**Background**

Firms that put small collaborative arms on assembly, inspection and packing work handle light parts of many shapes: caps, vials, bearings, small housings. They need an electric three-finger gripper with a hollow centre, so that a camera lead, sensor or air line can reach the part along the gripper's axis. Air for a pneumatic gripper is often missing at these stations.

**Goals**

- Grip force 5 N a finger, 30 mm out along the finger.
- Payload 300 g held 30 mm out, and 50 g held 70 mm out.
- Fingertips open to at least 125 mm across, and close on a 5 mm part.
- Full empty stroke in 0.25 s.
- Fingertips return to within 0.1 mm.
- A held part stays held when the supply is cut.
- A clear passage of at least 7 mm along the axis.
- Threaded places on the front and sides for cameras, sensors and nests.
- A damaged finger is changed without opening the gripper.

**Constraints**

- About 1,000 a year.
- With the fingers shut, inside a 70 mm circle about the axis, the cable apart, and no more than 175 mm from the arm's flange.
- Mass up to 750 g.
- Mounts on an ISO 9409-1-31.5-4-M5 flange: four M5 threads on a 31.5 mm circle, a 20 mm centring recess and a 5 mm dowel.
- Supply 24 V within 10 percent, 1 A at most. RS-485 with Modbus RTU, two digital inputs and two outputs.
- Indoors, 0 to 40 °C, IP20, stop-start work over two shifts a day.
- The maker is a builder of robot accessories with its own assembly and machining. It buys from moulders, foundries, sheet-metal shops, gear cutters, spring makers, heat treaters, platers, printing bureaus and electronics assemblers.

The designer's answer:

Heights Z are measured from the hand's rear face toward the palm.

## What the grip asks

5 N at 30 mm is 0.15 N m a finger, 0.45 N m for three. At 70 mm that torque gives 0.15 / 0.07 = 2.1 N. To hold 300 g by friction takes 2.9 N from 3 × 5 N, a coefficient of 0.2. For 50 g at 70 mm it is 0.5 / 6.4 = 0.08.

## Opening wide from a narrow body

1. **Fingers swing.** Sliding jaws would each need about 60 mm of travel in a body of 35 mm radius. A finger that reaches 81 mm from its pivot opens the tips to 143 mm in 53 degrees.
2. **The finger is cranked inward by 19.8 mm.** Its root can then sit out at the pivot while the tips meet at the axis. Shut, the three tip faces leave room for a 2.9 mm circle, and bevelled edges keep them apart.
3. **Fingers are 6061 aluminium, 4.8 mm thick**, on one M3 screw. Two cheeks straddle the driven piece, so a new finger points the same way. The finger is meant to be the weak link in a crash: it should bend at about 100 N, an estimate still to be tested, and the teeth may give first.

## Keeping the centre open

4. **The motor surrounds the passage.** A solid 42 mm motor beside a 7 mm passage would reach 3.5 + 42 = 45.5 mm from the axis, against the 35 mm allowed. I buy a frameless 42 mm stepper and build it on a hollow shaft, 12 mm outside and 10.2 mm inside.
5. **A fixed liner lines the passage.** A 9.525 mm stainless tube with 0.7 mm wall keeps leads off the turning shaft, with 0.34 mm of gap all round. Palm and adapter have 8 mm bores, which set the clear size.

## Holding without power

6. **One worm drives three toothed sectors.** The motor's 0.2 N m holding torque can't give 0.45 N m directly. A screw with links would multiply the play of extra joints at the tip. The worm reduces, locks and keeps the centre free.
7. **One start, module 0.8, 16.6 mm pitch diameter.** The lead angle is atan(0.8 / 16.6) = 2.8 degrees, which locks down to a friction of about 0.045. Two starts would halve the motor's speed but need 0.09, too near greased steel on bronze at about 0.1.
8. **29 teeth put each pivot 8.3 + 11.6 = 19.9 mm from the axis.** At an efficiency of 0.31, rated grip and sector springs ask (0.45 + 0.04) / (29 × 0.31) = 0.055 N m. I expect 0.14 N m from the motor at low speed.
9. **The teeth must bear the whole motor on one finger.** That is 0.14 × 29 × 0.31 = 1.26 N m, or 109 N at the pitch radius. Over 5.6 mm of width it gives about 70 MPa of tooth bending, which phosphor bronze bears: even cast, it yields only at about 130 MPa, and the rated 13 N a finger gives 8 MPa. The worm is case-hardened steel.
10. **Each sector is hobbed for its station**, because the thread meets the three a third of a pitch apart. One, two or three dots match sector to fork. A torsion spring holds each on its gripping flank.

## Speed without wedging

11. The stroke takes 53 / 360 × 29 = 4.3 motor turns, a mean of 1,025 rpm in 0.25 s. At the 1,280 rpm peak I estimate 0.043 N m available against 0.034 N m needed.
12. Two 6901 bearings carry the rotor, and a thin 6701 steadies the worm's nose. Rated thrust is 0.45 / 0.0116 = 39 N. A 110 N wave spring, less 30 N from the rear washer, lets the rotor yield above 80 N, so that a fast stop on a hard part shouldn't wedge the worm.
13. A magnet ring and Hall chip give 2,400 counts a turn, or 0.007 mm at the tip.

## Carrying load and heat to the arm

14. **Covers carry no load from the fingers.** It passes through an aluminium head frame, the motor caps and stator, and four posts on the base plate. The posts also lead heat to the arm.
15. **A separate adapter bolts to the arm.** Direct flange screws would have to pass the motor. The hand slips over the adapter, and two cone-point screws draw it home. They catch one side only. 100 N at a fingertip, 151 mm beyond the adapter, is 15 N m; by friction alone the far wall would have to give 15 / 0.0378 = 400 N, at 0.2 a press of 2,000 N that I can't count on. So two M2 keeper screws, one in each flank on the cable's side of the axis, enter holes in the adapter. At 24.3 mm from the lock screws they take 620 N, 310 N each, or about 170 MPa of shear in their cores.
16. **Three pads on the frame** each have two M3 threads and a 3 mm dowel hole. Three more M3 threads are reached through the palm.

## Closing round moving fingers

17. The head is covered by a palm, three slot covers and three front panels. A one-piece cover would need a side slide in its mould for each of the three pad windows. A curved guard turns with each finger and covers most of the palm's notch as the finger opens.
18. The rear has two shells and a cable cap. A soft ring between head and rear takes up length errors.

## Leads

One 4.4 mm cable brings eight cores for supply, bus, inputs and outputs. A rubber sleeve and a steel bar clamp it in the base. Its plug and the motor's reach a square board with a central hole behind the motor. No wire crosses a moving joint.

## Making

- **Milled 6061:** base plate, motor caps, fingers. At 1,000 sets, bored seats matter more than a casting's shape.
- **Turned 6061, then milled where needed:** head frame, adapter, encoder hub.
- **Turned steel:** worm, hardened with a ground bore; hollow shaft with ground journals.
- **Bronze sectors:** turned, milled and hobbed.
- **Moulded PC-ABS:** covers and guards, mostly 1.6 mm walls, with 0.6 degrees of draft and about 3 degrees where mould halves shut on each other. The joint ring is TPE.
- **Others:** springs wound, liner sawn, cable clamp laser-cut, board etched and assembled.
- **Bought:** motor parts, bearings, pins, buffers, magnet ring, cable, connectors and screws.

## Assembly and service

1. Build the rotor between its caps and draw up four tie screws.
2. Bond the encoder hub with a foil setting the 0.35 mm gap; fit the board and plugs.
3. Screw the motor to the base plate and clamp the cable.
4. Add cable cap, rear shells and joint ring.
5. Fit worm, nose bearing, thrust parts and head frame.
6. Fit each sector with spring and guard, then its buffer and pins.
7. Press on front panels, then slot covers; screw down the palm.
8. Bond the liner from behind; fit fingers and home the hand.
9. Bolt the adapter to the arm, slip the hand on and tighten the two lock screws, then the two keepers.

A finger needs one screw. The head frame comes off only after the sectors, whose teeth don't pass the nose bearing.

## Check against the brief

| Target | Verdict |
|---|---|
| 5 N a finger at 30 mm | Met by calculation: 0.055 of 0.14 N m |
| 300 g and 50 g | Force suffices at friction 0.2 and 0.08 while the gripping faces stand parallel to the axis; an outward lean adds its tangent to both, so at 0.2 not met for 300 g once they lean out at all, nor for 50 g beyond atan (0.2 - 0.08) = 7 degrees; 30 mm out, the shut fingers stand 2 × (19.9 + 1.35) = 42.5 mm apart, so narrower parts need fingers cranked nearer the root; wider parts and fast arm moves to be tested |
| Opening 125 mm, part 5 mm | Met: 143 mm, 2.9 mm |
| Stroke 0.25 s | To be tested, also at 21.6 V; thin torque margin |
| Return within 0.1 mm | Not assured sideways: each hub can float 10.6 - 10.45 = 0.15 mm in its fork, and tilt on its pin; needs a fitted shim and a closer bore, then a test |
| Hold without supply | Met for a steady load: friction about 0.1, 0.045 needed; vibration to be tested |
| Passage 7 mm | Met: 8 mm; a lead from behind also needs an arm with an open flange, which the buyer has to confirm; a closed one calls for a spacer with a side inlet |
| Accessory threads | Met: front and three sides |
| Finger change | Met: one screw |
| 70 mm circle, 175 mm | Met: 62 mm, 155 mm |
| 750 g | Met: 640 g, about 730 g with all 3 m of cable; to be weighed |
| Flange | Met: four 5.5 mm holes for M5 screws on 31.5 mm, 20 mm boss, 5 mm dowel hole |
| 24 V, 1 A; link and signals | Met in hardware: 0.6 A peak, eight cores; Modbus firmware to be written |
| IP20 | Met: finger slots at most 11.6 mm wide below their bevelled edge |
| 0 to 40 °C, two shifts | Heating and tooth wear to be tested |
| 1,000 a year | The processes suit it; machining hours and the cost of eight moulds to be worked out |

Weak spots; before release the first two and the sideways play in the table must be mended, the third agreed with the buyer and the fourth tested. The model still lacks the mends, the finger sets angled or cranked nearer the root, a weaker finger or stronger teeth, and the hubs' shims and closer bores:

- Fingers lean outward as they open. Beyond about 80 mm at the tips, an outside grip needs friction above 0.5 or a shaped fingertip. Every part that this lean would let slip, 300 g above all, must get its own set of fingers, angled so that at the part's width the faces close in a few degrees toward the tips; this set may no longer close on a 5 mm part. For each such part the angle, and the smallest width its fingers still close on, have to be worked out.
- There is no slip clutch, so a crash costs a finger or a sector. 100 N at a fingertip also puts 100 × 79 / 11.6 = 680 N on the teeth, about 440 MPa by the sum in 9, beyond the yield of most phosphor bronze. The finger needs a neck that bends sooner, or the sectors wider teeth in a harder bronze; that the finger gives first is then to be tested.
- Parts gripped from inside must be met slowly, since the thrust spring works in one direction.
- The keeper screws are reckoned for 100 N at a fingertip, and a blow on the body can be harder; the adapter's crash strength is to be tested. A hand that tears off could hit someone beside the arm.
- Sectors aren't interchangeable between stations.

design.py (build123d, millimetres) builds the pieces and their assembly, and ends with product, the parts list, where each made piece names the folder of its shop programs. Its other words: bodies: what moves as one, the first standing still; joins: how the copies of a body hold; joints: a tree, each at 0 in the pose drawn; flexible: thin and springy; couples: gears, screws, belts and cables; springs: their two ends; cables: drawn only; order: each copy with the way it comes from, and how far; show: about six seconds of the product at work; stands: false if it is held, hung or bolted down; mounted: what a wall, door or bench holds; hosted: borne by the machine named in part_of; part_of: the larger machine; yearly: how many are made in a year; spec: the ratings, loads, sizes and flows of such a product; drives: what moves each axis; tools: tool points with their payload. Part 1 of 2:

FILE: design.py
import functools
import math

from build123d import *


# The hand's own frame: Z along the bore from the mounting face to the palm, Y toward the cable.
FINGER_ANGLES = (90, 210, 330)
PAD_ANGLES = (30, 150, 270)
BORE_D = 8
LEAD_IN = 0.3
UP = (Align.CENTER, Align.CENTER, Align.MIN)
DOWN = (Align.CENTER, Align.CENTER, Align.MAX)

# Covers
BODY_R = 30
WALL = 1.6
SEAM = 0.1
DRAFT, SHUT_OFF = 0.6, 3  # of walls, and of faces where the mould's halves shut on each other
PALM_Z, PALM_T, PALM_BEVEL, PALM_EDGE_R, FLAT_EDGE_R, NOTCH_EDGE = 92, 2, 1.6, 1.6, 1.2, 0.4
HEAD_Z, HEAD_TAPER = 48.3, 1.15
PANEL_TOP = 88.2
PANEL_HALF = (17.9, 15.6)  # at the joint ring, at the palm
HOOK_Y, HOOK_Z, LIP_Z = 3, 49.2, (87, 89.5)
TONGUE_W, TONGUE_T, TONGUE_Z = 1.2, 1, (52, 80)
FLAT_X, FLAT_Z = 26.6, 58.4
STEP_ANGLE, STEP_H, BLEND_ANGLE, BLEND_R = 50, 0.6, 23, 125
SLOT_HALF, SLOT_Z, NOTCH_X, SLOT_WALL_X = 5.5, 63.5, 21, 23.8
TROUGH_X, TROUGH_ANGLE, RAMP_X, RAMP_ANGLE = 27.2, 37, 27.7, 9.5
MOUTH_D, THROAT_D, MOUTH_DEPTH = 13.3, 10.2, 2
PALM_SCREW_R, PALM_HOLE_R, PALM_RECESS_D, PALM_HOLE_D = 20, 14, 7, 3.3
PEG_D, PEG_L, PEG_HOLE_D, PEG_DEPTH = 1.6, 1.5, 1.5, 2.2
PANEL_PEGS, COVER_PEGS, COVER_TAB = ((7.8, 61.5), (-7.8, 84)), ((21, 12.2), (21, -12.2)), (19.6, 9.5, 13.6)
RING_T, RING_BORE_R, RING_SPIGOT, END_PLAY = 0.6, 27.2, 2.2, 0.3
RING_SQUEEZE = 0.08
RING_Z = HEAD_Z - RING_T
SHELL_TOP = RING_Z - END_PLAY
TAIL_R, SIDE_X, CROWN_Y, CROWN_R, SHOULDER_Z, SHOULDER_ANGLE = 28.8, 23, 25.9, 96, 25, 11.3
BLEND, CROWN_BLEND, SHOULDER_BLEND = 3, 8, 12
BULGE = ((22.4, 6.2), (27.7, 22), (30.1, 41))  # radius, Z
SCOOP, SCOOP_AXIS_X = ((26.6, 11.5), (26.1, 30), (30.8, 46.3)), 190  # X, Z
WINDOW_HALF, WINDOW_TOP, TAB_W, LIP_END = 9, 19, 6, (20.2, 17.5)
HUMP_HALF = 15
HUMP = ((0, 30.8), (6, 30.3), (16, 23.2))  # X, Y: crest, shoulder, foot
HUMP_CENTRE_Z, HUMP_FOOT_R, HUMP_FOOT_Y, HUMP_SLOPE, HUMP_BLEND = 6, 17.5, 26.3, 28, 3
LAMP_Z, LAMP_D, LAMP_Y, LAMP_BOSS_Y = 12.8, 2.8, (21.4, 30.7), 27.2
SHELL_SCREW_X, SHELL_SCREW_Z, SHELL_SCREW_Y, SHELL_SEAT_D = 14, (6.8, 12.7), -24.4, 4.4
LAP_W, LAP_Z = 1.2, (17, 26, 45)  # start below, start above, end
GATE_W, GATE_T, GATE_ROOM, GATE_PIP_D, PANEL_GATE_Y = 3, 0.7, 0.7, 1.6, 4
SHELL_GATE_Z = {1: 20, -1: 14}  # right, left

# Base plate
BASE_T = 4
FLOOR_T, RIM_W, LIP_PLAY = 3, 1, 0.15
RECESS_W, RECESS_DEPTH = 8.5, 1
BOSS_TOP, DECK_R, DECK_Y, CENTRE_BOSS_D, POCKET_R, CORNER_R = 7, 25.75, 22, 13, 2.1, 1.3
FOOT_X, FOOT_TOP, POST_X, POST_TOP, LOCATOR_D, LOCATOR_H, LOCATOR_FLOAT = 11.4, 11.5, 12.1, 14.8, 5, 1.5, 0.1
BASE_SCREW_Z, BASE_RECESS_D, LUG_W = 8.7, 6, 16.4
KEY_W, KEY_Y, KEY_END, KEY_Z, KEY_PLAY, CORE_WAY = 11.4, 8.2, 17.3, 1.4, 0.1, 0.8
CABLE_D, CABLE_Z, CABLE_Y = 4.4, 4.5, (20.5, 44)
SLEEVE_D, SLEEVE_Y, BED_END = 6.35, (21.6, 30.6), 22.6
CLAMP_Y, CLAMP_PITCH, CLAMP_W, CLAMP_T = 23.9, 11, 5.4, 1.52
LINER_D, LINER_WALL, LINER_Z, LINER_SEAT_D = 9.525, 0.7, (5.8, 89), 9.6

# Arm adapter: the tool's half of the flange ISO 9409-1-31.5-4-M5
MOUNT_PCD, MOUNT_PILOT_D, MOUNT_PILOT_H, MOUNT_PIN_D, MOUNT_HOLE_D = 31.5, 20, 3, 5, 5.5
ADAPTER_D, ADAPTER_Z, MOUNT_RECESS_D, MOUNT_SEAT_Z = 40, (-0.3, 5.5), 9, 1.8
LOCK_X, LOCK_Z, LOCK_DRAW, DIMPLE_Y = 4.5, 3.1, 0.2, -17.8
KEEPER_X, KEEPER_Y, KEEPER_Z, KEEPER_HOLE_D = (16.5, 22.5), 6.5, 2.2, 2.3  # X: tip, outer end

# Motor and encoder
MOTOR_W, MOTOR_CORNER_D, TIE_PITCH = 42, 52, 31
MOTOR_Z, STATOR_Z, STATOR_TOP, FRAME_Z = 21, 29, 46, 55
STATOR_BORE, ROTOR_D, ROTOR_TEETH, STACK_L, MAGNET_L, ROTOR_Z = 26.2, 26, 50, 6, 2, 30.5
STATOR_L = STATOR_TOP - STATOR_Z
POLE_ANGLES, POLE_W, YOKE_X, SHOE_R = range(0, 360, 45), 4, 18.3, 14.5
PILOT_H, COIL_ROOM, COIL_DEPTH, LEAD_NOTCH = 0.8, (28, 39), 4, 7
SPIGOT_D, SPIGOT_H, TIE_RECESS_D, TIE_RECESS = 28, 1.8, 6, 3.3
MAIN_BEARING, NOSE_BEARING = (12, 15.8, 24, 6), (12, 13.8, 18, 4)  # bore, inner ring, outside, width
WASHER_Z, WASHER_H, FRONT_BEARING_Z, NOSE_Z, NOSE_FLOAT = 22.5, 1.2, 51, 83, 0.6
THRUST_WASHER, THRUST_SPRING, ROTOR_FLOAT = (19, 26, 1), (20.2, 23.8, 3), 0.4  # bore, outside, height
REAR_BEARING_Z = WASHER_Z + WASHER_H
REAR_SHOULDER = REAR_BEARING_Z + MAIN_BEARING[3]
ROTOR_TOP = ROTOR_Z + 2 * STACK_L + MAGNET_L
REAR_HOLE_D, FRONT_HOLE_D = 18, 21
SHAFT_D, SHAFT_BORE, SHAFT_Z, ROTOR_SEAT_D, COLLAR_D = 12, 10.2, (18, 87), 14, 15
PRESS, BEARING_GRIP, SLIP = 0.03, 0.01, 0.02
FLAT_DEPTH, SHAFT_FLAT_Z, WORM_SCREW_Z = 0.2, (58.3, 65.7), 62
ENCODER_D, ENCODER_BORE, ENCODER_T, ENCODER_FLANGE, TRACK_R = 22, 16, 1.5, 1, 9.55
CHIP_T, ENCODER_GAP, ENCODER_HUB_TOP = 1.2, 0.35, 22.7

# Board
BOARD_Z, BOARD_T, BOARD_W, BOARD_BORE, BOARD_NOTCH_R = 14.4, 1.6, 40, 10.5, 3.8
BOARD_HOLES = [(x, y) for x in (-16.3, 16.3) for y in (-8, 8)]
ENCODER_Z = BOARD_Z + BOARD_T + CHIP_T + ENCODER_GAP
HOST_SOCKET_Y, MOTOR_SOCKET_Y = 11.5, -16.2
PIN_PITCH, SOCKET_T, SOCKET_H, PLUG_Z = 1.25, 3.6, 4.7, (1.7, 5.7)

# Head frame
FRAME_TOP, FRAME_D, FRAME_BORE, FRAME_FLAT, FORK_FLAT = 89, 54, 20, 24.8, 23.5
PAD_X, PAD_W, PAD_Z, PAD_STEP = 26.4, 10.2, (59, 82), 1.5
PAD_DOWEL_Z, PAD_PITCH = 71.4, 12
FORK_W, FORK_Z, FORK_R, FORK_LEAD_IN, NOSE_X, MESH_TOP, MESH_X = 10.6, 62.3, 2.1, 0.5, 10.7, 84.8, 7
FRAME_SCREW_R, FRAME_SCREW_ANGLE, FRAME_SCREW_Z, ACCESS_D = 16.5, -35, 60, 6
DOWEL_R, DOWEL_D, DOWEL_L, DOWEL_DEPTH, CAP_DOWEL_DEPTH, SET_SCREW_Y = 17, 3, 6, 4, 3, 8.2
THREAD_DEPTH, DRILL_DEPTH = 6, 7.5
PIVOT_Z, PIN_D, PIN_L, PIN_END, PIN_MOUTH_D, PIN_MOUTH_Y = 75.5, 4, 24, -9, 4.6, 13
STOP_R, BUFFER_D, BUFFER_Y, BUFFER_PLAY = 8, 6, (-5, 3), 0.3
MARK_D, MARK_PITCH, MARK_Z = 1, 1.8, 58.5

# Worm gearing
MODULE, STARTS, TEETH, WORM_D, PRESSURE, BACKLASH = 0.8, 1, 29, 16.6, 20, 0.03
PITCH = math.pi * MODULE
LEAD = STARTS * PITCH
LEAD_ANGLE = math.degrees(math.atan(STARTS * MODULE / WORM_D))
RATIO = TEETH / STARTS
WHEEL_R = MODULE * TEETH / 2
PIVOT_R = WORM_D / 2 + WHEEL_R
WORM_Z = FRONT_BEARING_Z + MAIN_BEARING[3]
WORM_HUB_D, WORM_HUB_TOP, WORM_NECK_D, WORM_NECK_R, WORM_NOSE_D, THREAD_Z = 18.2, 66, 14.4, 0.5, 13.6, (70.5, 81)
SECTOR_W, RIM_R, ROOT_ARC_R, HUB_W, HUB_D, PIVOT_BORE = 5.6, 12.65, 10, 10.45, 6.5, 4.03
LUG_BACK, LUG_R, HEEL, SECTOR_CORNER_R, SEAT_CORNER_R, TOOTHED_ARC = -4.5, 10.5, -1, 1.65, 0.85, (160, 252)
SECTOR_MARK, HOOK_HOLE, HOOK_HOLE_D, HOOK_MOUTH = (-8.2, -4.2), (-2.2, 4.5), 1, (1.8, 0.7)
WIRE_D, COIL_R, COIL_PITCH, COILS, SPRING_Z, SPRING_LEG, HOOK_R, HOOK_L, SPRING_FREE = 0.5, 3.9, 0.52, 3, -4.85, 7.5, 1, 2, 80

# Fingers, drawn shut about the pivot: X outward, Y along the bore
POSE, SWING = 30, 53
SEAT_X, FINGER_T, BUTT, KNEE, CRANK, BOW_R, TIP = 1.35, 4.8, 3.8, 42.2, 19.8, 33.5, 78.8
KNEE_ANGLE, KNEE_R = 45, (2.5, 3.3)  # outside, inside
ROOT_W, TIP_W, TAPER_Y = 8.6, 6.6, (12.5, 35)
NICK_Y, NICK_R, NICK_DEPTH, TIP_GAP = 33.3, 3.175, 0.5, 0.1
FINGER_SCREW_Y = 7.2
CHEEK_H, CHEEK_Y = 1, (5.7, 10.2, 11.9)  # start, end, foot of the ramp
GUARD_R, GUARD_T, GUARD_W, GUARD_ANGLE = 14.1, 1.4, 9.8, 36
GUARD_SCREW, GUARD_GAP = (-7.8, 0.3), 0.5


def tan(degrees):
    return math.tan(math.radians(degrees))


def polar(radius, degrees):
    return radius * math.cos(math.radians(degrees)), radius * math.sin(math.radians(degrees))


TIE_HOLES = [(x * TIE_PITCH / 2, y * TIE_PITCH / 2) for x, y in ((1, 1), (-1, 1), (-1, -1), (1, -1))]
MOUNT_HOLES = [polar(MOUNT_PCD / 2, 45 + 90 * k) for k in range(4)]
MOUNT_PIN, DOWEL = (0, -MOUNT_PCD / 2), (0, -DOWEL_R)
CLAMP_HOLES = [(side * CLAMP_PITCH / 2, CLAMP_Y) for side in (-1, 1)]
LOCATORS = TIE_HOLES[::2]
SHELL_SCREWS = [(side * SHELL_SCREW_X, z) for side in (1, -1) for z in SHELL_SCREW_Z]
FRAME_HOLES = [polar(FRAME_SCREW_R, a + FRAME_SCREW_ANGLE) for a in FINGER_ANGLES]
PALM_SCREWS = [polar(PALM_SCREW_R, a) for a in PAD_ANGLES]
PALM_HOLES = [polar(PALM_HOLE_R, a) for a in PAD_ANGLES]


def turned(*profile):
    """A body of revolution about Z from (radius, Z) corners."""
    with BuildPart() as body:
        with BuildSketch(Plane.XZ):
            Polygon(*profile, align=None)
        revolve()
    return body.part


def prism(plane, half, *corners):
    """A polygon on a plane, extruded to both sides."""
    with BuildPart() as body:
        with BuildSketch(plane):
            Polygon(*corners, align=None)
        extrude(amount=half, both=True)
    return body.part


def round_about(shape, angles):
    return [Rot(0, 0, a) * shape for a in angles]


def blind_hole(d, depth, drill, drilled):
    """A tapped or reamed hole down from Z = 0, with its lead-in and the drill's point."""
    return turned((0, 1), (d / 2 + 0.2, 1), (d / 2 + 0.2, 0), (d / 2, -0.2), (d / 2, -depth), (drill / 2, -depth), (drill / 2, -drilled), (0, -drilled - drill / 2 * tan(20)))


def peg():
    """A moulded peg that points down from Z = 0, and is pressed into a drilled hole of the head frame."""
    r = PEG_D / 2
    return turned((0, 0.3), (r, 0.3), (r, LEAD_IN - PEG_L), (r - LEAD_IN, -PEG_L), (0, -PEG_L))


def peg_hole():
    return blind_hole(PEG_HOLE_D, PEG_DEPTH - 0.1, PEG_HOLE_D, PEG_DEPTH)


def mark():
    """A spot-drilled dot at Z = 0. One, two or three of them pair each sector with its fork."""
    return turned((0, 0.5), (MARK_D / 2, 0.5), (MARK_D / 2, 0), (0, -MARK_D / 2))


# ---------------------------------------------------------------- head covers
def head_r(z):
    return BODY_R - (z - HEAD_Z) * tan(HEAD_TAPER)


def head_cone(inset, z0, z1):
    return turned((0, z0), (head_r(z0) - inset, z0), (head_r(z1) - inset, z1), (0, z1))


@functools.cache
def head_skin():
    """The head's outside: a slight cone with three flats, each ending in a step and a crowned blend."""
    front = FLAT_X - (PALM_Z - FLAT_Z) * tan(DRAFT)
    with BuildPart() as blend:
        with Locations(Pos(FLAT_X + STEP_H, 0, FLAT_Z) * Rot(0, -BLEND_ANGLE, 0) * Pos(-BLEND_R, 0, 0)):
            Cylinder(BLEND_R, 40, rotation=(0, 0, 180))
        add(prism(Plane.XZ, 25, (FLAT_X - 2, FLAT_Z + 2 / tan(STEP_ANGLE)), (FLAT_X + 10, FLAT_Z - 10 / tan(STEP_ANGLE)), (FLAT_X + 10, 40), (FLAT_X - 2, 40)),
            mode=Mode.INTERSECT)
    with BuildPart() as flat:
        with BuildSketch(Plane.XZ) as side:
            Polygon((FLAT_X + 9 * tan(DRAFT), FLAT_Z - 9), (32, FLAT_Z - 9), (32, PALM_Z + 1), (20, PALM_Z + 1), (20, PALM_Z), (front, PALM_Z), align=None)
            fillet(side.vertices().sort_by_distance((front, PALM_Z, 0))[0], FLAT_EDGE_R)
        extrude(amount=20, both=True)
        add(blend.part, mode=Mode.SUBTRACT)
    with BuildPart() as skin:
        add(head_cone(0, HEAD_Z, PALM_Z), rotation=(0, 0, 90))
        chamfer(skin.edges().sort_by(Axis.Z)[-1], PALM_BEVEL)
        fillet(skin.edges().filter_by(GeomType.CIRCLE).sort_by(Axis.Z)[-2:], PALM_EDGE_R)
        add(round_about(flat.part, PAD_ANGLES), mode=Mode.SUBTRACT)
    return skin.part


@functools.cache
def head_room():
    """The room inside the head covers, less the walls round the finger slots."""
    seat = FRAME_FLAT + SEAM
    with BuildPart() as well:
        with BuildSketch(Plane.XY.offset(SLOT_Z - WALL)):
            with Locations((BODY_R - 2, 0)):
                Rectangle(12, 2 * (SLOT_HALF + WALL))
        extrude(amount=PALM_Z - SLOT_Z + WALL, taper=-DRAFT)
        split(bisect_by=Plane((SLOT_WALL_X, 0, PANEL_TOP), z_dir=(1, 0, tan(SHUT_OFF))))
    with BuildPart() as room:
        add(head_cone(WALL, HEAD_Z - 1, PALM_Z - PALM_T), rotation=(0, 0, 90))
        fillet(room.edges().sort_by(Axis.Z)[-1], 0.5)
        add(round_about(prism(Plane.XZ, 20, (seat, PALM_Z), (seat, FLAT_Z + 0.7), (seat + 4.4, FLAT_Z - 8), (seat + 4.4, PALM_Z)), PAD_ANGLES), mode=Mode.SUBTRACT)
        add(round_about(well.part, FINGER_ANGLES), mode=Mode.SUBTRACT)
        add(round_about(prism(Plane.XZ, SLOT_HALF + 1.2, (RAMP_X - 1.3, SLOT_Z), (BODY_R - 1.3, HEAD_Z + 1.5), (BODY_R, SLOT_Z)) & Pos(0, 0,
                HEAD_Z + RING_SPIGOT + 0.3) * Solid.make_cylinder(40, 20), FINGER_ANGLES), mode=Mode.SUBTRACT)
    return room.part


def panel_field(grow, z0=HEAD_Z - 1, z1=PANEL_TOP):
    """The field between two slot covers, facing +X."""
    half = lambda z: PANEL_HALF[0] + (PANEL_HALF[1] - PANEL_HALF[0]) * (z - HEAD_Z) / (PANEL_TOP - HEAD_Z) + grow
    return prism(Plane.YZ.offset(26), 8, (-half(z0), z0), (half(z0), z0), (half(z1), z1), (-half(z1), z1))


@functools.cache
def finger_slot():
    """The slot on +X, and the shallow trough that bevels its edges and runs out behind it."""
    with BuildPart() as slot:
        with BuildSketch(Plane.XY.offset(SLOT_Z)):
            with Locations((NOTCH_X + (PALM_Z - SLOT_Z) * tan(DRAFT) + 6, 0)):
                RectangleRounded(12, 2 * SLOT_HALF, 0.3)
        extrude(amount=PALM_Z - NOTCH_EDGE - SLOT_Z, taper=-DRAFT)
        extrude(slot.faces().sort_by(Axis.Z)[-1], amount=2 * NOTCH_EDGE, taper=-40)
    with BuildPart() as trough:
        with BuildSketch(Plane.XY.offset(SLOT_Z)):
            rise = tan(TROUGH_ANGLE)
            Polygon((TROUGH_X - rise, 1 - SLOT_HALF), (TROUGH_X + 5 * rise, -5 - SLOT_HALF), (TROUGH_X + 5 * rise, SLOT_HALF + 5),
                    (TROUGH_X - rise, SLOT_HALF - 1), align=None)
        extrude(amount=30, dir=(-tan(HEAD_TAPER), 0, 1), both=True)
        add(prism(Plane.XZ, 12, (RAMP_X + 15 * tan(RAMP_ANGLE), SLOT_Z - 15), (33, SLOT_Z - 15), (33, SLOT_Z + 29),
                  (RAMP_X - 29 * tan(RAMP_ANGLE), SLOT_Z + 29)), mode=Mode.INTERSECT)
    return slot.part, trough.part


def head_openings():
    """The finger slots, the bore's mouth, and the holes in the palm."""
    top, seat = PALM_Z + 1, FRAME_TOP + 1
    mouth = turned((0, top), (MOUTH_D / 2, top), (MOUTH_D / 2, PALM_Z), (THROAT_D / 2, PALM_Z - MOUTH_DEPTH), (BORE_D / 2, PALM_Z - MOUTH_DEPTH), (BORE_D / 2, FRAME_TOP - 1), (0, FRAME_TOP - 1))
    recess = turned((0, top), (PALM_RECESS_D / 2, top), (PALM_RECESS_D / 2, PALM_Z), (PALM_RECESS_D / 2 - 0.3, seat), (1.7, seat), (1.7, FRAME_TOP - 1), (0, FRAME_TOP - 1))
    hole = Pos(0, 0, FRAME_TOP - 1) * Solid.make_cylinder(PALM_HOLE_D / 2, 5)
    return [*(Rot(0, 0, a) * cut for cut in finger_slot() for a in FINGER_ANGLES), mouth, *(Pos(at) * recess for at in PALM_SCREWS), *(Pos(at) * hole for at in PALM_HOLES)]


def rim_reliefs():
    """Pockets inside the palm's rim, which clear the stubs of the front panels' gates."""
    with BuildPart() as relief:
        with Locations((FRAME_FLAT + SEAM, PANEL_GATE_Y, PANEL_TOP)):
            Box(2 * (GATE_T + SEAM), GATE_W + 1, 2 * GATE_ROOM)
    return round_about(relief.part, PAD_ANGLES)


def make_palm():
    with BuildPart() as palm:
        add(head_skin())
        add(head_room(), mode=Mode.SUBTRACT)
        split(bisect_by=Plane.XY.offset(PANEL_TOP))
        with BuildSketch(Plane.XY.offset(FRAME_TOP)):  # lands that bear on the frame
            Circle(MOUTH_D / 2 + 0.5)
            for holes, d in ((PALM_SCREWS, PALM_RECESS_D), (PALM_HOLES, PALM_HOLE_D)):
                with Locations(*holes):
                    Circle(d / 2 + 1)
            with PolarLocations(SLOT_WALL_X - 0.5, 3, FINGER_ANGLES[0]):
                Rectangle(3, 2 * (SLOT_HALF + WALL) + 0.2)
        extrude(amount=PALM_Z - FRAME_TOP - 1)
        with BuildSketch(Plane.XY.offset(PANEL_TOP)):  # the gate's pip, which stands free in an access hole of the frame
            with Locations(FRAME_HOLES[0]):
                Circle(GATE_PIP_D / 2)
        extrude(amount=PALM_Z - PALM_T - PANEL_TOP, taper=-SHUT_OFF)
        add(rim_reliefs(), mode=Mode.SUBTRACT)
        for opening in head_openings():
            add(opening, mode=Mode.SUBTRACT)
    return palm.part


def cover_tabs(grow=0.0):
    """Two tabs of a slot cover, which the palm holds down on the head frame."""
    x, y0, y1 = COVER_TAB
    with BuildSketch() as tabs:
        with Locations(*((x + 5, side * (y0 + y1) / 2) for side in (1, -1))):
            Rectangle(10 + 2 * grow, y1 - y0 + 2 * grow)
        Circle(head_r(LIP_Z[1]) - WALL - 0.5, mode=Mode.INTERSECT)
    return tabs.sketch


def make_slot_cover():
    toe, lip_r, bridge = RING_BORE_R - 0.2, head_r(LIP_Z[1]) - WALL - SEAM, HEAD_Z + RING_SPIGOT + 0.1
    with BuildPart() as lips:  # they stand inside the palm's rim
        add(turned((lip_r - 1, LIP_Z[0]), (lip_r + 0.6, LIP_Z[0] - 1), (lip_r + 0.6, PANEL_TOP - SEAM), (lip_r, PANEL_TOP - SEAM), (lip_r, LIP_Z[1] - LEAD_IN),
                   (lip_r - LEAD_IN, LIP_Z[1]), (lip_r - 1, LIP_Z[1])))
        with Locations((BODY_R, 0, 0)):
            Box(20, 23, 200, mode=Mode.INTERSECT)
            Box(20, 2 * (SLOT_HALF + WALL) + 0.8, 200, mode=Mode.SUBTRACT)
    with BuildPart() as rib:  # it ends in a hook inside the joint ring
        with BuildSketch(Plane.XY.offset(HOOK_Z)):
            with Locations((toe + 0.25, 0)):
                Rectangle(2.3, 0.9)
        extrude(amount=SLOT_Z - 1 - HOOK_Z, taper=-DRAFT)
        add(prism(Plane.XZ, 2, (toe - LEAD_IN, HOOK_Z), (toe, HOOK_Z + LEAD_IN), (toe, bridge), (BODY_R, bridge), (BODY_R, HOOK_Z)), mode=Mode.SUBTRACT)
    facing_x = Rot(0, 0, -FINGER_ANGLES[1])
    with BuildPart() as cover:
        add(facing_x * head_skin())
        with Locations((BODY_R, 0, PANEL_TOP - SEAM)):
            Box(16, 28, 50, align=DOWN, mode=Mode.INTERSECT)
        add(facing_x * head_room(), mode=Mode.SUBTRACT)
        add(round_about(panel_field(0), (-60, 60)), mode=Mode.SUBTRACT)
        add([lips.part, Pos(0, HOOK_Y) * rib.part, Pos(0, -HOOK_Y) * rib.part])
        extrude(Pos(0, 0, FRAME_TOP) * cover_tabs(), amount=PALM_Z - PALM_T - FRAME_TOP, dir=(0, 0, 1))
        add([Pos(*at, FRAME_TOP) * peg() for at in COVER_PEGS])
        for opening in finger_slot():
            add(opening, mode=Mode.SUBTRACT)
    return cover.part


def pad_outline(grow):
    """An accessory pad seen from outside: across, Z."""
    half = PAD_W / 2 + grow
    with BuildSketch() as pad:
        with BuildLine():
            Polyline((half, PAD_Z[1] - PAD_W / 2), (half, PAD_Z[0] - grow), (-half, PAD_Z[0] - grow), (-half, PAD_Z[1] - PAD_W / 2))
            ThreePointArc((-half, PAD_Z[1] - PAD_W / 2), (0, PAD_Z[1] + grow), (half, PAD_Z[1] - PAD_W / 2))
        make_face()
    return pad.sketch


def make_front_panel():
    with BuildPart() as tongues:  # they lie under the slot covers
        add(head_cone(WALL - 0.6, *TONGUE_Z) & panel_field(-SEAM))
        add(head_cone(WALL + SEAM, *TONGUE_Z) & panel_field(TONGUE_W))
        add(head_cone(WALL + SEAM + TONGUE_T, HEAD_Z, PALM_Z), mode=Mode.SUBTRACT)
        add(panel_field(-WALL), mode=Mode.SUBTRACT)
    with BuildPart() as panel:
        add(head_skin(), rotation=(0, 0, -PAD_ANGLES[2]))
        add(panel_field(-SEAM, z1=PANEL_TOP - SEAM), mode=Mode.INTERSECT)
        add(head_room(), rotation=(0, 0, -PAD_ANGLES[2]), mode=Mode.SUBTRACT)
        add(tongues.part)
        with BuildSketch(Plane.YZ.offset(FRAME_FLAT)):  # lands that bear on the frame
            with Locations(*PANEL_PEGS):
                Circle(PEG_D)
        extrude(amount=3 * SEAM)
        add([Pos(FRAME_FLAT, *at) * Rot(0, 90, 0) * peg() for at in PANEL_PEGS])
        extrude(Plane.YZ.offset(PAD_X) * pad_outline(0.12), amount=5, both=True, mode=Mode.SUBTRACT)
    return panel.part


def make_joint_ring():
    """A soft ring, squeezed between the rear shells' collar and the head covers. Its flange gives where the lengths add up short."""
    bore, spigot_r, top = RING_BORE_R - RING_SQUEEZE, BODY_R - WALL + RING_SQUEEZE, HEAD_Z + RING_SPIGOT
    return turned((bore + LEAD_IN, RING_Z), (BODY_R, RING_Z), (BODY_R, HEAD_Z), (spigot_r, HEAD_Z), (spigot_r - 0.05, top - LEAD_IN),
                  (spigot_r - LEAD_IN, top), (bore, top), (bore, RING_Z + LEAD_IN))


# ---------------------------------------------------------------- rear covers and base
def crown(inset):
    """All that lies above the crowned top of the rear shells."""
    with BuildSketch() as above:
        with Locations((0, CROWN_Y)):
            Rectangle(64, 24)
        with Locations((0, CROWN_Y - CROWN_R)):
            Circle(CROWN_R - inset, mode=Mode.SUBTRACT)
    return above.sketch


@functools.cache
def rear_body(inset):
    """Round at the joint ring, flattened toward the base, with a bulge and a thumb scoop on each side."""
    radius = lambda z: TAIL_R + (BODY_R - TAIL_R) * (z - BASE_T) / (SHELL_TOP - BASE_T) - inset
    z0, z1 = BASE_T - inset, SHELL_TOP + inset
    with BuildPart() as top:
        extrude(crown(inset), amount=SHOULDER_Z, dir=(0, 0, 1))
        extrude(Pos(0, 0, SHOULDER_Z) * crown(inset), amount=28, dir=(0, tan(SHOULDER_ANGLE), 1))
    with BuildPart() as side:
        with BuildSketch(Plane.YZ):
            with BuildLine():
                bulge = ThreePointArc(*((r - inset, z) for r, z in BULGE))
                Polyline(bulge @ 1, (34, BULGE[2][1]), (34, 0), (BULGE[0][0] - inset, 0), bulge @ 0)
            make_face()
        revolve()
        with Locations((SIDE_X - inset + 10, 0, 0)):
            Box(20, 80, 100, mode=Mode.INTERSECT)
    with BuildPart() as scoop:
        with BuildSketch(Plane.XZ):
            with BuildLine():
                dish = ThreePointArc(*((SCOOP_AXIS_X - x + inset, z) for x, z in SCOOP))
                Polyline(dish @ 1, (SCOOP_AXIS_X - 36, SCOOP[2][1]), (SCOOP_AXIS_X - 36, SCOOP[0][1]), dish @ 0)
            make_face()
        revolve()
    with BuildPart() as body:
        add(turned((0, z0), (radius(z0), z0), (radius(z1), z1), (0, z1)), rotation=(0, 0, 90))
        for cut in (top.part, side.part, Pos(-SCOOP_AXIS_X, 0) * scoop.part):
            add(round_about(cut, (0, 180)), mode=Mode.SUBTRACT)
        if not inset:
            fillet(body.edges().filter_by(GeomType.CIRCLE).filter_by_position(Axis.Z, SHOULDER_Z - 0.1, SHOULDER_Z + 0.1), SHOULDER_BLEND)
            fillet([e for e in body.edges() if abs((e @ 0.5).Y) > SIDE_X and abs((e @ 0.5).X) > 1 and z0 + 0.1 < (e @ 0.5).Z < z1 - 0.1], CROWN_BLEND)
            fillet(body.edges().filter_by(GeomType.HYPERBOLA), BLEND)
    return body.part


def hump_outline(inset):
    (_, crest), shoulder, foot = HUMP
    with BuildSketch() as arch:
        with BuildLine():
            top = ThreePointArc((-shoulder[0], shoulder[1]), (0, crest), shoulder)
            flank = TangentArc(shoulder, foot, tangent=top % 1)
            skirt = Line(foot, flank @ 1 + (flank % 1) * 6)
            mirror([flank, skirt], Plane.YZ)
            Line(skirt @ 1, (-(skirt @ 1).X, (skirt @ 1).Y))
        make_face()
        if inset:
            offset(amount=-inset)
    return arch.sketch


def base_outline(inset):
    with BuildSketch() as outline:
        Circle(TAIL_R - inset)
        Rectangle(2 * (SIDE_X - inset), 80, mode=Mode.INTERSECT)
        add(round_about(crown(inset), (0, 180)), mode=Mode.SUBTRACT)
        with BuildSketch(mode=Mode.PRIVATE) as hump:
            add(hump_outline(inset))
            Rectangle(2 * (HUMP_HALF + 1 - inset), 80, mode=Mode.INTERSECT)
        add(hump.sketch)
        if inset < BLEND:
            fillet([v for v in outline.vertices() if abs(abs(v.X) + inset - SIDE_X) < 0.01], BLEND - inset)
    return outline.sketch


def rim_lip(y0, y1):
    """The lip by which a rear cover stands inside the base plate's rim, between two heights."""
    with BuildPart() as lip:
        extrude(Pos(0, 0, FLOOR_T + SEAM) * base_outline(RIM_W + LIP_PLAY), amount=1, dir=(0, 0, 1))
        Box(2 * LIP_END[0], 80, 20, mode=Mode.INTERSECT)
        extrude(Pos(0, 0, BASE_T) * base_outline(RIM_W + LIP_PLAY), amount=1.2, dir=(0, 0, 1))
        extrude(base_outline(RIM_W + 1.3), amount=8, dir=(0, 0, 1), mode=Mode.SUBTRACT)
        with Locations((0, (y0 + y1) / 2)):
            Box(2 * BODY_R, abs(y1 - y0), 20, mode=Mode.INTERSECT)
    return lip.part


def shell_windows():
    """The window under the cable cap, and the notch round the base plate's lug."""
    eaves = WINDOW_TOP - WINDOW_HALF * tan(SHUT_OFF)
    with BuildPart() as window:
        with BuildSketch(Plane.XZ.offset(-20)):
            with Locations((0, HUMP_CENTRE_Z)):
                Circle(HUMP_FOOT_R - SEAM)
            Rectangle(TAB_W + 0.2, 60, mode=Mode.INTERSECT)
            Polygon((-WINDOW_HALF, 0), (WINDOW_HALF, 0), (WINDOW_HALF, eaves), (0, WINDOW_TOP), (-WINDOW_HALF, eaves), align=None)
        extrude(amount=-15)
    half, top = LUG_W / 2 + LIP_PLAY, BOSS_TOP + LIP_PLAY
    return [window.part, prism(Plane.XZ.offset(25), 5, (-half, 0), (half, 0), (half, top), (0, top + 0.15), (-half, top))]


def shell_screw_seats():
    """Clearance hole and flat seat of the two screws under the right shell."""
    seat = turned((0, -2.2), (1.1, -2.2), (1.15, 0), (SHELL_SEAT_D / 2, 0), (SHELL_SEAT_D / 2 + 0.1, 3), (0, 3))
    return [Pos(SHELL_SCREW_X, SHELL_SCREW_Y, z) * Rot(90, 0, 0) * seat for z in SHELL_SCREW_Z]


def seam_lap(play):
    """The inner half of the wall along both seams: a tongue on the right shell, a rebate on the left."""
    *starts, end = LAP_Z
    with BuildPart() as lap:
        for side, start in zip((-1, 1), starts):
            with Locations((0, side * 26, start - play)):
                Box(2 * (LAP_W + play), 12, end - start + 2 * play, align=UP)
        add(rear_body(WALL / 2 + SEAM / 2 - play), mode=Mode.INTERSECT)
    return lap.part


def gate_relief(tongue):
    """A pocket in the inner half of the lower seam, which clears the stub of the other shell's gate."""
    depth, z = (GATE_ROOM, SHELL_GATE_Z[-1]) if tongue else (LAP_W + GATE_ROOM, SHELL_GATE_Z[1])
    with BuildPart() as relief:
        with Locations((0, -CROWN_Y, z)):
            Box(2 * depth, 12, GATE_W + 1)
        add(rear_body(WALL / 2 - SEAM / 2), mode=Mode.INTERSECT)
    return relief.part


def rear_shell(tongue):
    """The shell on +X, with the tongue or the rebate."""
    with BuildPart() as lip:
        add(rim_lip(LIP_END[1], 40))
        with Locations((0, 20)):
            Box(2 * HUMP_HALF, 40, 20, mode=Mode.SUBTRACT)
    with BuildPart() as half:
        Box(40, 80, 120, align=(Align.MIN, Align.CENTER, Align.CENTER))
        add(seam_lap(0 if tongue else SEAM), mode=Mode.ADD if tongue else Mode.SUBTRACT)
        add(gate_relief(tongue), mode=Mode.SUBTRACT)
    with BuildPart() as shell:
        add(rear_body(0))
        add(rear_body(WALL), mode=Mode.SUBTRACT)
        add(lip.part)
        # collar inside the joint ring
        add(turned((RING_BORE_R - 1, SHELL_TOP - 1.2), (BODY_R - 0.8, SHELL_TOP - 1.4), (BODY_R - 0.8, SHELL_TOP), (RING_BORE_R, SHELL_TOP), (RING_BORE_R, HOOK_Z - 0.6),
                   (RING_BORE_R - LEAD_IN, HOOK_Z - 0.3), (RING_BORE_R - 1, HOOK_Z - 0.4)))
        add(half.part, mode=Mode.INTERSECT)
        add(shell_windows() + shell_screw_seats(), mode=Mode.SUBTRACT)
        # run-out of the base plate's edge recess
        add(prism(Plane.XZ, RECESS_W / 2 - 0.5, (SIDE_X - 0.7, BASE_T), (SIDE_X + 0.7, BASE_T), (SIDE_X + 0.7, BASE_T + 3)), mode=Mode.SUBTRACT)
    return shell.part


def make_shell_right():
    return rear_shell(tongue=True)


def make_shell_left():
    with BuildPart() as shell:
        add(rear_shell(tongue=False))
        mirror(about=Plane.YZ, mode=Mode.REPLACE)
    return shell.part


@functools.cache
def hump_body(inset):
    """An arch with a sloping front that ends in a low, round foot."""
    foot_r = HUMP_FOOT_R - inset
    height = lambda r: HUMP_FOOT_Y + (HUMP_FOOT_R - r) * tan(HUMP_SLOPE) - inset / math.cos(math.radians(HUMP_SLOPE))
    upright = Pos(0, 0, HUMP_CENTRE_Z) * Rot(-90, 0, 90)
    with BuildPart() as hump:
        extrude(Pos(0, 0, BASE_T - inset) * hump_outline(inset), amount=45, dir=(0, 0, 1))
        add(upright * turned((2, 40), (2, height(2)), (45, height(45)), (45, 10), (60, 10), (60, 40)), mode=Mode.SUBTRACT)
        if not inset:
            fillet(hump.edges().filter_by(GeomType.BSPLINE), HUMP_BLEND)
        add(upright * turned((0, 15), (foot_r + 0.2, 15), (foot_r - 0.15, 35), (0, 35)), mode=Mode.INTERSECT)
    return hump.part


def cap_holes():
    with BuildPart() as holes:
        with BuildSketch(Plane.XZ.offset(-20)):
            with Locations((0, LAMP_Z)):
                Circle((LAMP_D + SEAM) / 2)
            with Locations((0, CABLE_Z - 3)):
                SlotCenterToCenter(6, SLEEVE_D, rotation=90)
        extrude(amount=-15)
    return holes.part


def make_cable_cap():
    under, r = CROWN_Y - WALL - 0.1, HUMP_FOOT_R - 0.1
    with BuildPart() as tab:  # it hooks under the shells
        with BuildSketch(Plane.XY.offset(HUMP_CENTRE_Z)):
            Polygon((r - 1.2, under - 1.2), (r + 1.3, under - 1.2), (r + 1.3, under - LEAD_IN), (r + 0.7, under), (r, under), (r, CROWN_Y + 0.2),
                    (r - 1.3, CROWN_Y + 0.2), align=None)
        revolve(axis=Axis((0, 0, HUMP_CENTRE_Z), (0, -1, 0)), revolution_arc=180)
        Box(TAB_W, 80, 80, mode=Mode.INTERSECT)
    with BuildPart() as cap:
        add(hump_body(0))
        add(hump_body(WALL), mode=Mode.SUBTRACT)
        extrude(crown(-SEAM), amount=40, dir=(0, 0, 1), mode=Mode.INTERSECT)
        add([rim_lip(CROWN_Y + 0.1, 40), tab.part])
        with BuildSketch(Plane.XZ.offset(-LAMP_BOSS_Y)):  # seat of the light pipe
            with Locations((0, LAMP_Z)):
                Circle(LAMP_D / 2 + 1.1)
        extrude(amount=-2, taper=-DRAFT)
        add(cap_holes(), mode=Mode.SUBTRACT)
    return cap.part


def base_edge():
    x, y = SIDE_X - RECESS_DEPTH, RECESS_W / 2 - RECESS_DEPTH
    with BuildSketch() as edge:
        add(base_outline(0))
        with PolarLocations(0, 2):
            Polygon((x, -y), (x + 3, -y - 3), (x + 3, y + 3), (x, y), align=None, mode=Mode.SUBTRACT)
        fillet([v for v in edge.vertices() if abs(abs(v.Y) - y) < 0.01], POCKET_R)
    return edge.sketch


def clamp_outline():
    with BuildSketch() as bar:
        with Locations((0, CLAMP_Y)):
            SlotCenterToCenter(CLAMP_PITCH, CLAMP_W)
    return bar.sketch


@functools.cache
def base_deck():
    """The raised floor over the adapter. The shells are screwed against its lower edge; its lug holds the lock screws."""
    with BuildSketch() as upper:
        Circle(DECK_R)
        Rectangle(80, 2 * DECK_Y, mode=Mode.INTERSECT)
    with BuildSketch() as lug:
        add(base_outline(0))
        Rectangle(LUG_W, 80, mode=Mode.INTERSECT)
    with BuildSketch() as deck:
        add([base_outline(WALL), lug.sketch])
        Rectangle(80, 40, align=(Align.CENTER, Align.MAX), mode=Mode.INTERSECT)
        add([upper.sketch, clamp_outline()])
        Rectangle(2 * (SIDE_X - WALL - SEAM), 80, mode=Mode.INTERSECT)
        with Locations((0, DECK_Y)):
            Rectangle(CLAMP_PITCH + CLAMP_W, 2 * (CLAMP_Y - DECK_Y))
        fillet([v for v in deck.vertices() if abs(abs(v.X) - (CLAMP_PITCH + CLAMP_W) / 2) < 0.01 and abs(v.Y - DECK_Y) < 0.01], CORNER_R)
        with Locations(*((side * (LUG_W / 2 + CORNER_R), WALL + 0.3 - CROWN_Y) for side in (1, -1))):  # reliefs for the square corners of the shells
            Circle(CORNER_R, mode=Mode.SUBTRACT)
    return deck.sketch


def corner_posts(outline, inner):
    """What an outline has in its four corners, beyond inner on both axes."""
    with BuildSketch() as posts:
        with GridLocations(2 * inner + 30, 2 * inner + 30, 2, 2):
            RectangleRounded(30, 30, TIE_PITCH / 2 - inner)
        add(outline, mode=Mode.INTERSECT)
    return posts.sketch


def base_pocket():
    """The shallow pocket that leaves a rim round the upper lips of the rear covers."""
    with BuildSketch() as pocket:
        add(base_outline(RIM_W))
        with Locations((0, LIP_END[1] - 3.5)):
            Rectangle(2 * (SIDE_X - RECESS_DEPTH - RIM_W), 20, align=(Align.CENTER, Align.MIN), mode=Mode.INTERSECT)
        add(base_deck(), mode=Mode.SUBTRACT)
        fillet(pocket.vertices().group_by(Axis.Y)[0], 1)
    return pocket.sketch


def key_outline(grow):
    """The key that clocks the hand on its adapter, and carries the way for the cable's cores."""
    with BuildSketch() as key:
        with Locations((0, KEY_Y - grow)):
            RectangleRounded(KEY_W + 2 * grow, 20, POCKET_R + grow, align=(Align.CENTER, Align.MIN))
    return key.sketch


def adapter_recess():
    with BuildSketch() as recess:
        Circle(ADAPTER_D / 2)
        add(key_outline(0), mode=Mode.SUBTRACT)
        fillet([v for v in recess.vertices() if v.Y > KEY_END], CORNER_R)
    return recess.sketch


def core_way():
    with BuildSketch() as way_in:
        with Locations((0, KEY_Y + CORE_WAY)):
            RectangleRounded(KEY_W - 2 * CORE_WAY, CABLE_Y[0] - KEY_Y - CORE_WAY, CORNER_R, align=(Align.CENTER, Align.MIN))
    return way_in.sketch


def locator_sockets():
    """Sockets for the rear cap's spigots: a round one, and a slot along the line between them, which takes up the scatter of their distance."""
    with BuildSketch() as sockets:
        with Locations(LOCATORS[0]):
            Circle(LOCATOR_D / 2)
        with Locations(LOCATORS[1]):
            SlotCenterToCenter(2 * LOCATOR_FLOAT, LOCATOR_D, rotation=45)
    return sockets.sketch


def make_base_plate():
    recess_r, roof, seat = ADAPTER_D / 2, ADAPTER_Z[1], LINER_SEAT_D / 2
    with BuildPart() as base:
        extrude(base_edge(), amount=BASE_T, dir=(0, 0, 1))
        extrude(Pos(0, 0, FLOOR_T) * base_pocket(), amount=2, dir=(0, 0, 1), mode=Mode.SUBTRACT)
        # deck, and four posts that carry the motor and its heat
        for island, top in ((base_deck(), BOSS_TOP), (corner_posts(base_deck(), FOOT_X), FOOT_TOP), (corner_posts(base_deck(), POST_X), POST_TOP)):
            extrude(Pos(0, 0, 1) * island, amount=top - 1, dir=(0, 0, 1))
        Cylinder(CENTRE_BOSS_D / 2, FOOT_TOP, align=UP)
        extrude(Pos(0, 0, POST_TOP) * locator_sockets(), amount=LOCATOR_H + 0.3, dir=(0, 0, -1), mode=Mode.SUBTRACT)
        chamfer([e for e in base.edges(Select.LAST) if abs((e @ 0.5).Z - POST_TOP) < 0.01], 0.2)
        # recess for the adapter, and the liner's seat
        add(turned((0, 0), (recess_r + LEAD_IN, 0), (recess_r, LEAD_IN), (recess_r, KEY_Z), (0, KEY_Z)), mode=Mode.SUBTRACT)
        extrude(adapter_recess(), amount=roof, dir=(0, 0, 1), mode=Mode.SUBTRACT)
        add(turned((0, roof), (seat + LEAD_IN, roof), (seat, roof + LEAD_IN), (seat, FOOT_TOP), (0, FOOT_TOP)), mode=Mode.SUBTRACT)
        extrude(Pos(0, 0, FLOOR_T) * core_way(), amount=BOSS_TOP, dir=(0, 0, 1), mode=Mode.SUBTRACT)
        with Locations((0, BED_END, CABLE_Z)):  # bed of the cable sleeve; its round end leaves a wall to the adapter's recess
            Sphere(SLEEVE_D / 2, rotation=(90, 0, 90), mode=Mode.SUBTRACT)
            Cylinder(SLEEVE_D / 2, 5, align=UP, mode=Mode.SUBTRACT)
            Cylinder(SLEEVE_D / 2, 15, rotation=(-90, 0, -90), align=UP, mode=Mode.SUBTRACT)
            Box(SLEEVE_D, 15, 5, align=(Align.CENTER, Align.MIN, Align.MIN), mode=Mode.SUBTRACT)
        with Locations(*CLAMP_HOLES):
            Hole(1)
        with Locations(*(Pos(at) * Rot(180, 0, 0) for at in TIE_HOLES)):
            CounterBoreHole(1.7, BASE_RECESS_D / 2, BASE_SCREW_Z)
        with Locations(*((side * LOCK_X, DIMPLE_Y + 0.5, LOCK_Z) for side in (1, -1))):
            Cylinder(2, 12, rotation=(90, 0, 0), align=UP, mode=Mode.SUBTRACT)
        with Locations(*((side * SIDE_X, KEEPER_Y, KEEPER_Z) for side in (1, -1))):  # threads of the keeper screws
            Cylinder(1, 10, rotation=(0, 90, 0), mode=Mode.SUBTRACT)
        add([Pos(x, SHELL_SCREW_Y, z) * Rot(90, 0, 0) * blind_hole(2, 4.7, 1.6, 5.4) for x, z in SHELL_SCREWS], mode=Mode.SUBTRACT)
    return base.part


def make_arm_adapter():
    """It is bolted to the arm first. The hand slips over it, and two cone screws from below draw it home, square it within the key's play and press it against the upper wall of the recess. A keeper screw in each flank then catches it beyond the axis."""
    (z0, z1), r, pilot_r, bore = ADAPTER_Z, (ADAPTER_D - PRESS) / 2, (MOUNT_PILOT_D - BEARING_GRIP) / 2, BORE_D / 2
    end = z0 - MOUNT_PILOT_H
    with BuildPart() as adapter:
        add(turned((bore, end), (pilot_r - LEAD_IN, end), (pilot_r, end + LEAD_IN), (pilot_r, z0), (r - LEAD_IN, z0), (r, z0 + LEAD_IN), (r, z1 - LEAD_IN), (r - LEAD_IN, z1), (bore, z1)),
            rotation=(0, 0, 90))
        extrude(Pos(0, 0, KEY_Z - 0.3) * key_outline(KEY_PLAY), amount=z1, dir=(0, 0, 1), mode=Mode.SUBTRACT)
        with Locations((0, KEY_END, KEY_Z - 0.3)):  # room for the radii beside the key
            Box(ADAPTER_D, 5, z1, align=(Align.CENTER, Align.MIN, Align.MIN), mode=Mode.SUBTRACT)
        with BuildSketch(Plane.XY.offset(MOUNT_SEAT_Z)):  # the recesses for the screw heads are open to the rim
            with PolarLocations(MOUNT_PCD / 2 + 3, 4, 45):
                SlotCenterToCenter(6, MOUNT_RECESS_D)
        extrude(amount=z1, mode=Mode.SUBTRACT)
        for holes, d in ((MOUNT_HOLES, MOUNT_HOLE_D), ([MOUNT_PIN], MOUNT_PIN_D)):
            with Locations(*holes):
                Hole(d / 2)
        add([Pos(side * LOCK_X, DIMPLE_Y, LOCK_Z - LOCK_DRAW) * Rot(90, 0, 0) * turned((0, 0), (3, 3), (0, 3)) for side in (1, -1)], mode=Mode.SUBTRACT)
        with Locations(*((side * (KEEPER_X[0] + 5), KEEPER_Y, KEEPER_Z) for side in (1, -1))):  # wide enough not to fight the lock screws' draw
            Cylinder(KEEPER_HOLE_D / 2, 10, rotation=(0, 90, 0), mode=Mode.SUBTRACT)
    return adapter.part


def make_cable_clamp():
    with BuildPart() as clamp:
        extrude(clamp_outline(), amount=CLAMP_T)
        with Locations(*CLAMP_HOLES):
            Hole(1.1)
    return clamp.part


def make_liner():
    with BuildPart() as liner:
        Cylinder(LINER_D / 2, LINER_Z[1] - LINER_Z[0], align=UP)
        Hole(LINER_D / 2 - LINER_WALL)
    return liner.part


# ---------------------------------------------------------------- motor
def motor_outline():
    with BuildSketch() as outline:
        Rectangle(MOTOR_W, MOTOR_W)
        Circle(MOTOR_CORNER_D / 2, mode=Mode.INTERSECT)
    return outline.sketch


def coil_room(z0, z1):
    inner, outer = (d / 2 for d in COIL_ROOM)
    return turned((inner, z0), (outer, z0), (outer, z1), (inner, z1))


def pilot(d, z0, z1):
    """A centring boss from z0 to its chamfered end at z1."""
    r = (d - SLIP) / 2
    return turned((0, z0), (r, z0), (r, z1 - math.copysign(LEAD_IN, z1 - z0)), (r - LEAD_IN, z1), (0, z1))


def bearing_seat(floor, mouth):
    r = MAIN_BEARING[2] / 2
    return turned((0, floor), (r, floor), (r, mouth - LEAD_IN), (r + LEAD_IN, mouth), (0, mouth))


def make_rear_cap():
    """Its four legs stand on the base plate's posts; two of them end in a locating spigot."""
    with BuildPart() as cap:
        extrude(Pos(0, 0, MOTOR_Z) * motor_outline(), amount=STATOR_Z - MOTOR_Z)
        extrude(Pos(0, 0, POST_TOP) * corner_posts(motor_outline(), POST_X), amount=MOTOR_Z - POST_TOP, dir=(0, 0, 1))
        add([pilot(STATOR_BORE, STATOR_Z, STATOR_Z + PILOT_H), *(Pos(at) * pilot(LOCATOR_D, POST_TOP, POST_TOP - LOCATOR_H) for at in LOCATORS)])
        add(coil_room(STATOR_Z - COIL_DEPTH, STATOR_Z), mode=Mode.SUBTRACT)
        with Locations((0, -MOTOR_W / 2, STATOR_Z)):  # way out for the leads
            Box(LEAD_NOTCH, 8, COIL_DEPTH, align=DOWN, mode=Mode.SUBTRACT)
        add(bearing_seat(WASHER_Z, STATOR_Z + PILOT_H), mode=Mode.SUBTRACT)
        for holes, d in (([(0, 0)], REAR_HOLE_D), (TIE_HOLES, 3), (BOARD_HOLES, 2)):
            with Locations(*holes):
                Hole(d / 2)
    return cap.part


def make_front_cap():
    with BuildPart() as cap:
        extrude(Pos(0, 0, STATOR_TOP) * motor_outline(), amount=FRAME_Z - STATOR_TOP)
        add([pilot(STATOR_BORE, STATOR_TOP, STATOR_TOP - PILOT_H), pilot(SPIGOT_D, FRAME_Z, FRAME_Z + SPIGOT_H)])
        add(coil_room(STATOR_TOP, STATOR_TOP + COIL_DEPTH), mode=Mode.SUBTRACT)
        add(bearing_seat(FRONT_BEARING_Z, FRAME_Z + SPIGOT_H), mode=Mode.SUBTRACT)
        with Locations((0, 0, FRAME_Z)):
            for holes, d in (([(0, 0)], FRONT_HOLE_D), (FRAME_HOLES, 3)):
                with Locations(*holes):
                    Hole(d / 2)
            with Locations(DOWEL):  # blind: a floor stays between the dowel and the winding
                Hole((DOWEL_D - PRESS) / 2, CAP_DOWEL_DEPTH)
                Hole(DOWEL_D / 2 - 0.1, CAP_DOWEL_DEPTH + 0.5)
            with Locations(*TIE_HOLES):
                CounterBoreHole(1.7, TIE_RECESS_D / 2, TIE_RECESS)
    return cap.part

def make_shaft():
    """Hollow motor shaft: a tight journal for each motor bearing, a press seat for the rotor, and a slip seat with a flat for the worm."""
    (z0, z1), tight, slip, seat, collar = SHAFT_Z, (SHAFT_D + BEARING_GRIP) / 2, (SHAFT_D - SLIP) / 2, (ROTOR_SEAT_D + PRESS) / 2, COLLAR_D / 2
    with BuildPart() as shaft:
        add(turned((SHAFT_BORE / 2, z0), (tight - LEAD_IN, z0), (tight, z0 + LEAD_IN), (tight, REAR_SHOULDER), (seat - LEAD_IN, REAR_SHOULDER),
                   (seat, REAR_SHOULDER + LEAD_IN), (seat, ROTOR_TOP),
                   (collar, ROTOR_TOP), (collar, FRONT_BEARING_Z), (tight, FRONT_BEARING_Z), (tight, WORM_Z - 0.5), (slip, WORM_Z - 0.2), (slip,
                           z1 - LEAD_IN), (slip - LEAD_IN, z1), (SHAFT_BORE / 2, z1)))
        with Locations((SHAFT_D / 2 - FLAT_DEPTH + 1, 0, SHAFT_FLAT_Z[0])):
            Box(2, 8, SHAFT_FLAT_Z[1] - SHAFT_FLAT_Z[0], align=UP, mode=Mode.SUBTRACT)
    return shaft.part


def make_encoder_hub():
    """It slides on the shaft, 1 mm short of the bearing, and is bonded where a foil between ring and chip sets the air gap."""
    bore, spigot, back = (SHAFT_D + PRESS + BEARING_GRIP) / 2, ENCODER_BORE / 2 - 0.03, ENCODER_Z + ENCODER_T
    return turned((bore, SHAFT_Z[0]), (spigot - LEAD_IN, SHAFT_Z[0]), (spigot, SHAFT_Z[0] + LEAD_IN), (spigot, back), (ENCODER_D / 2, back), (ENCODER_D / 2, back + ENCODER_FLANGE),
                  (COLLAR_D / 2, back + ENCODER_FLANGE), (COLLAR_D / 2, ENCODER_HUB_TOP), (bore + LEAD_IN, ENCODER_HUB_TOP), (bore, ENCODER_HUB_TOP - LEAD_IN))


# ---------------------------------------------------------------- head frame and gearing
def frame_bore():
    """(radius, Z) corners from the motor side: pilot, stop of the thrust washer, pocket of the thrust spring, room for the worm, seat of the nose bearing."""
    pilot_r, washer, spring, bore, seat = SPIGOT_D / 2, THRUST_WASHER[1] / 2 + 0.15, THRUST_SPRING[1] / 2 + 0.2, FRAME_BORE / 2, NOSE_BEARING[2] / 2
    stop, floor = WORM_Z + THRUST_WASHER[2] + ROTOR_FLOAT, WORM_Z + THRUST_WASHER[2] + THRUST_SPRING[2]
    return [(pilot_r + LEAD_IN, FRAME_Z), (pilot_r, FRAME_Z + LEAD_IN), (pilot_r, WORM_Z), (washer + LEAD_IN, WORM_Z), (washer, WORM_Z + LEAD_IN), (washer, stop), (spring, stop),
            (spring, floor), (bore, floor), (bore, NOSE_Z - (bore - seat)), (seat, NOSE_Z), (seat, NOSE_Z + NOSE_BEARING[3] + NOSE_FLOAT)]


def frame_marks(station):
    return [(k - station / 2) * MARK_PITCH for k in range(station + 1)]


def make_head_frame():
    r, liner, end = FRAME_D / 2, LINER_SEAT_D / 2, frame_bore()[-1][1]
    with BuildPart() as flat:  # all that is milled away round a pad
        with BuildSketch(Plane.YZ.offset(FRAME_FLAT)):
            with Locations((0, PAD_DOWEL_Z)):
                Rectangle(30, 40)
            add(pad_outline(0), mode=Mode.SUBTRACT)
        extrude(amount=4)
        with Locations((PAD_X + 1, 0, PAD_Z[0] + PAD_STEP)):
            Box(2, 20, 30, align=UP)
        face = lambda z: Pos(PAD_X, 0, PAD_DOWEL_Z + z) * Rot(0, 90, 0)
        add([face(side * PAD_PITCH / 2) * blind_hole(3, THREAD_DEPTH, 2.5, DRILL_DEPTH)
             for side in (1, -1)] + [face(0) * blind_hole(DOWEL_D, DOWEL_DEPTH, 2.9, DOWEL_DEPTH + 1)])
        add([Pos(FRAME_FLAT, *at) * Rot(0, 90, 0) * peg_hole() for at in PANEL_PEGS])
    # a wider mouth that ends in a cone guides each pin past the sloping outside into its reamed bore
    bore, mouth = (PIN_D + SLIP) / 2, PIN_MOUTH_D / 2
    pin_hole = turned((0, r), (mouth, r), (mouth, PIN_MOUTH_Y), (bore, PIN_MOUTH_Y - (mouth - bore) * tan(31)), (bore, PIN_END), (1.95, PIN_END), (1.95, PIN_END - 0.6),
                      (0, PIN_END - 0.6 - 1.95 * tan(20)))
    with BuildPart() as fork:
        with Locations((FORK_FLAT + 3, 0, FRAME_Z)):
            Box(6, 40, FRAME_TOP - FRAME_Z, align=UP)
        for x, top, taper in ((NOSE_X, FRAME_TOP + 4, 0), (MESH_X, MESH_TOP, 0), (FORK_FLAT - FORK_LEAD_IN, FRAME_TOP + 4, -45)):
            with BuildSketch(Plane.YZ.offset(x)):
                with Locations((0, (FORK_Z + top) / 2)):
                    RectangleRounded(FORK_W, top - FORK_Z, FORK_R)
            extrude(amount=2 * FORK_LEAD_IN if taper else 18, taper=taper)
        add([Pos(PIVOT_R, 0, z) * Rot(-90, 0, 0) * pin_hole for z in (PIVOT_Z, PIVOT_Z - STOP_R)])
        with Locations((PIVOT_R, SET_SCREW_Y, FRAME_TOP)):
            Cylinder(1.5, FRAME_TOP - PIVOT_Z, align=DOWN)
    with BuildPart() as frame:
        add(turned(*frame_bore(), (liner + 0.45, end), (liner, end + 0.45 * tan(31)), (liner, FRAME_TOP), (r - LEAD_IN, FRAME_TOP), (r, FRAME_TOP - LEAD_IN), (r, FRAME_Z + LEAD_IN),
                   (r - LEAD_IN, FRAME_Z)), rotation=(0, 0, 90))
        add(round_about(flat.part, PAD_ANGLES), mode=Mode.SUBTRACT)
        add(round_about(fork.part, FINGER_ANGLES), mode=Mode.SUBTRACT)
        add([Pos(*at, FRAME_TOP) * blind_hole(3, THREAD_DEPTH, 2.5, DRILL_DEPTH) for at in PALM_SCREWS + PALM_HOLES], mode=Mode.SUBTRACT)
        add(Pos(*DOWEL, FRAME_Z) * Rot(180, 0, 0) * blind_hole(DOWEL_D + SLIP, DOWEL_DEPTH, 2.9, DOWEL_DEPTH + 1), mode=Mode.SUBTRACT)
        with Locations(*((*at, FRAME_TOP) for at in FRAME_HOLES)):  # access to the frame screws, between the forks
            CounterBoreHole(1.7, ACCESS_D / 2, FRAME_TOP - FRAME_SCREW_Z)
        for station, angle in enumerate(FINGER_ANGLES):
            add([Rot(0, 0, angle) * Pos(*at, FRAME_TOP) * peg_hole() for at in COVER_PEGS], mode=Mode.SUBTRACT)
            add([Rot(0, 0, angle) * Pos(FORK_FLAT, y, MARK_Z) * Rot(0, 90, 0) * mark() for y in frame_marks(station)], mode=Mode.SUBTRACT)
    return frame.part


def groove_width(radius):
    return PITCH / 2 + BACKLASH + 2 * (radius - WORM_D / 2) * tan(PRESSURE)
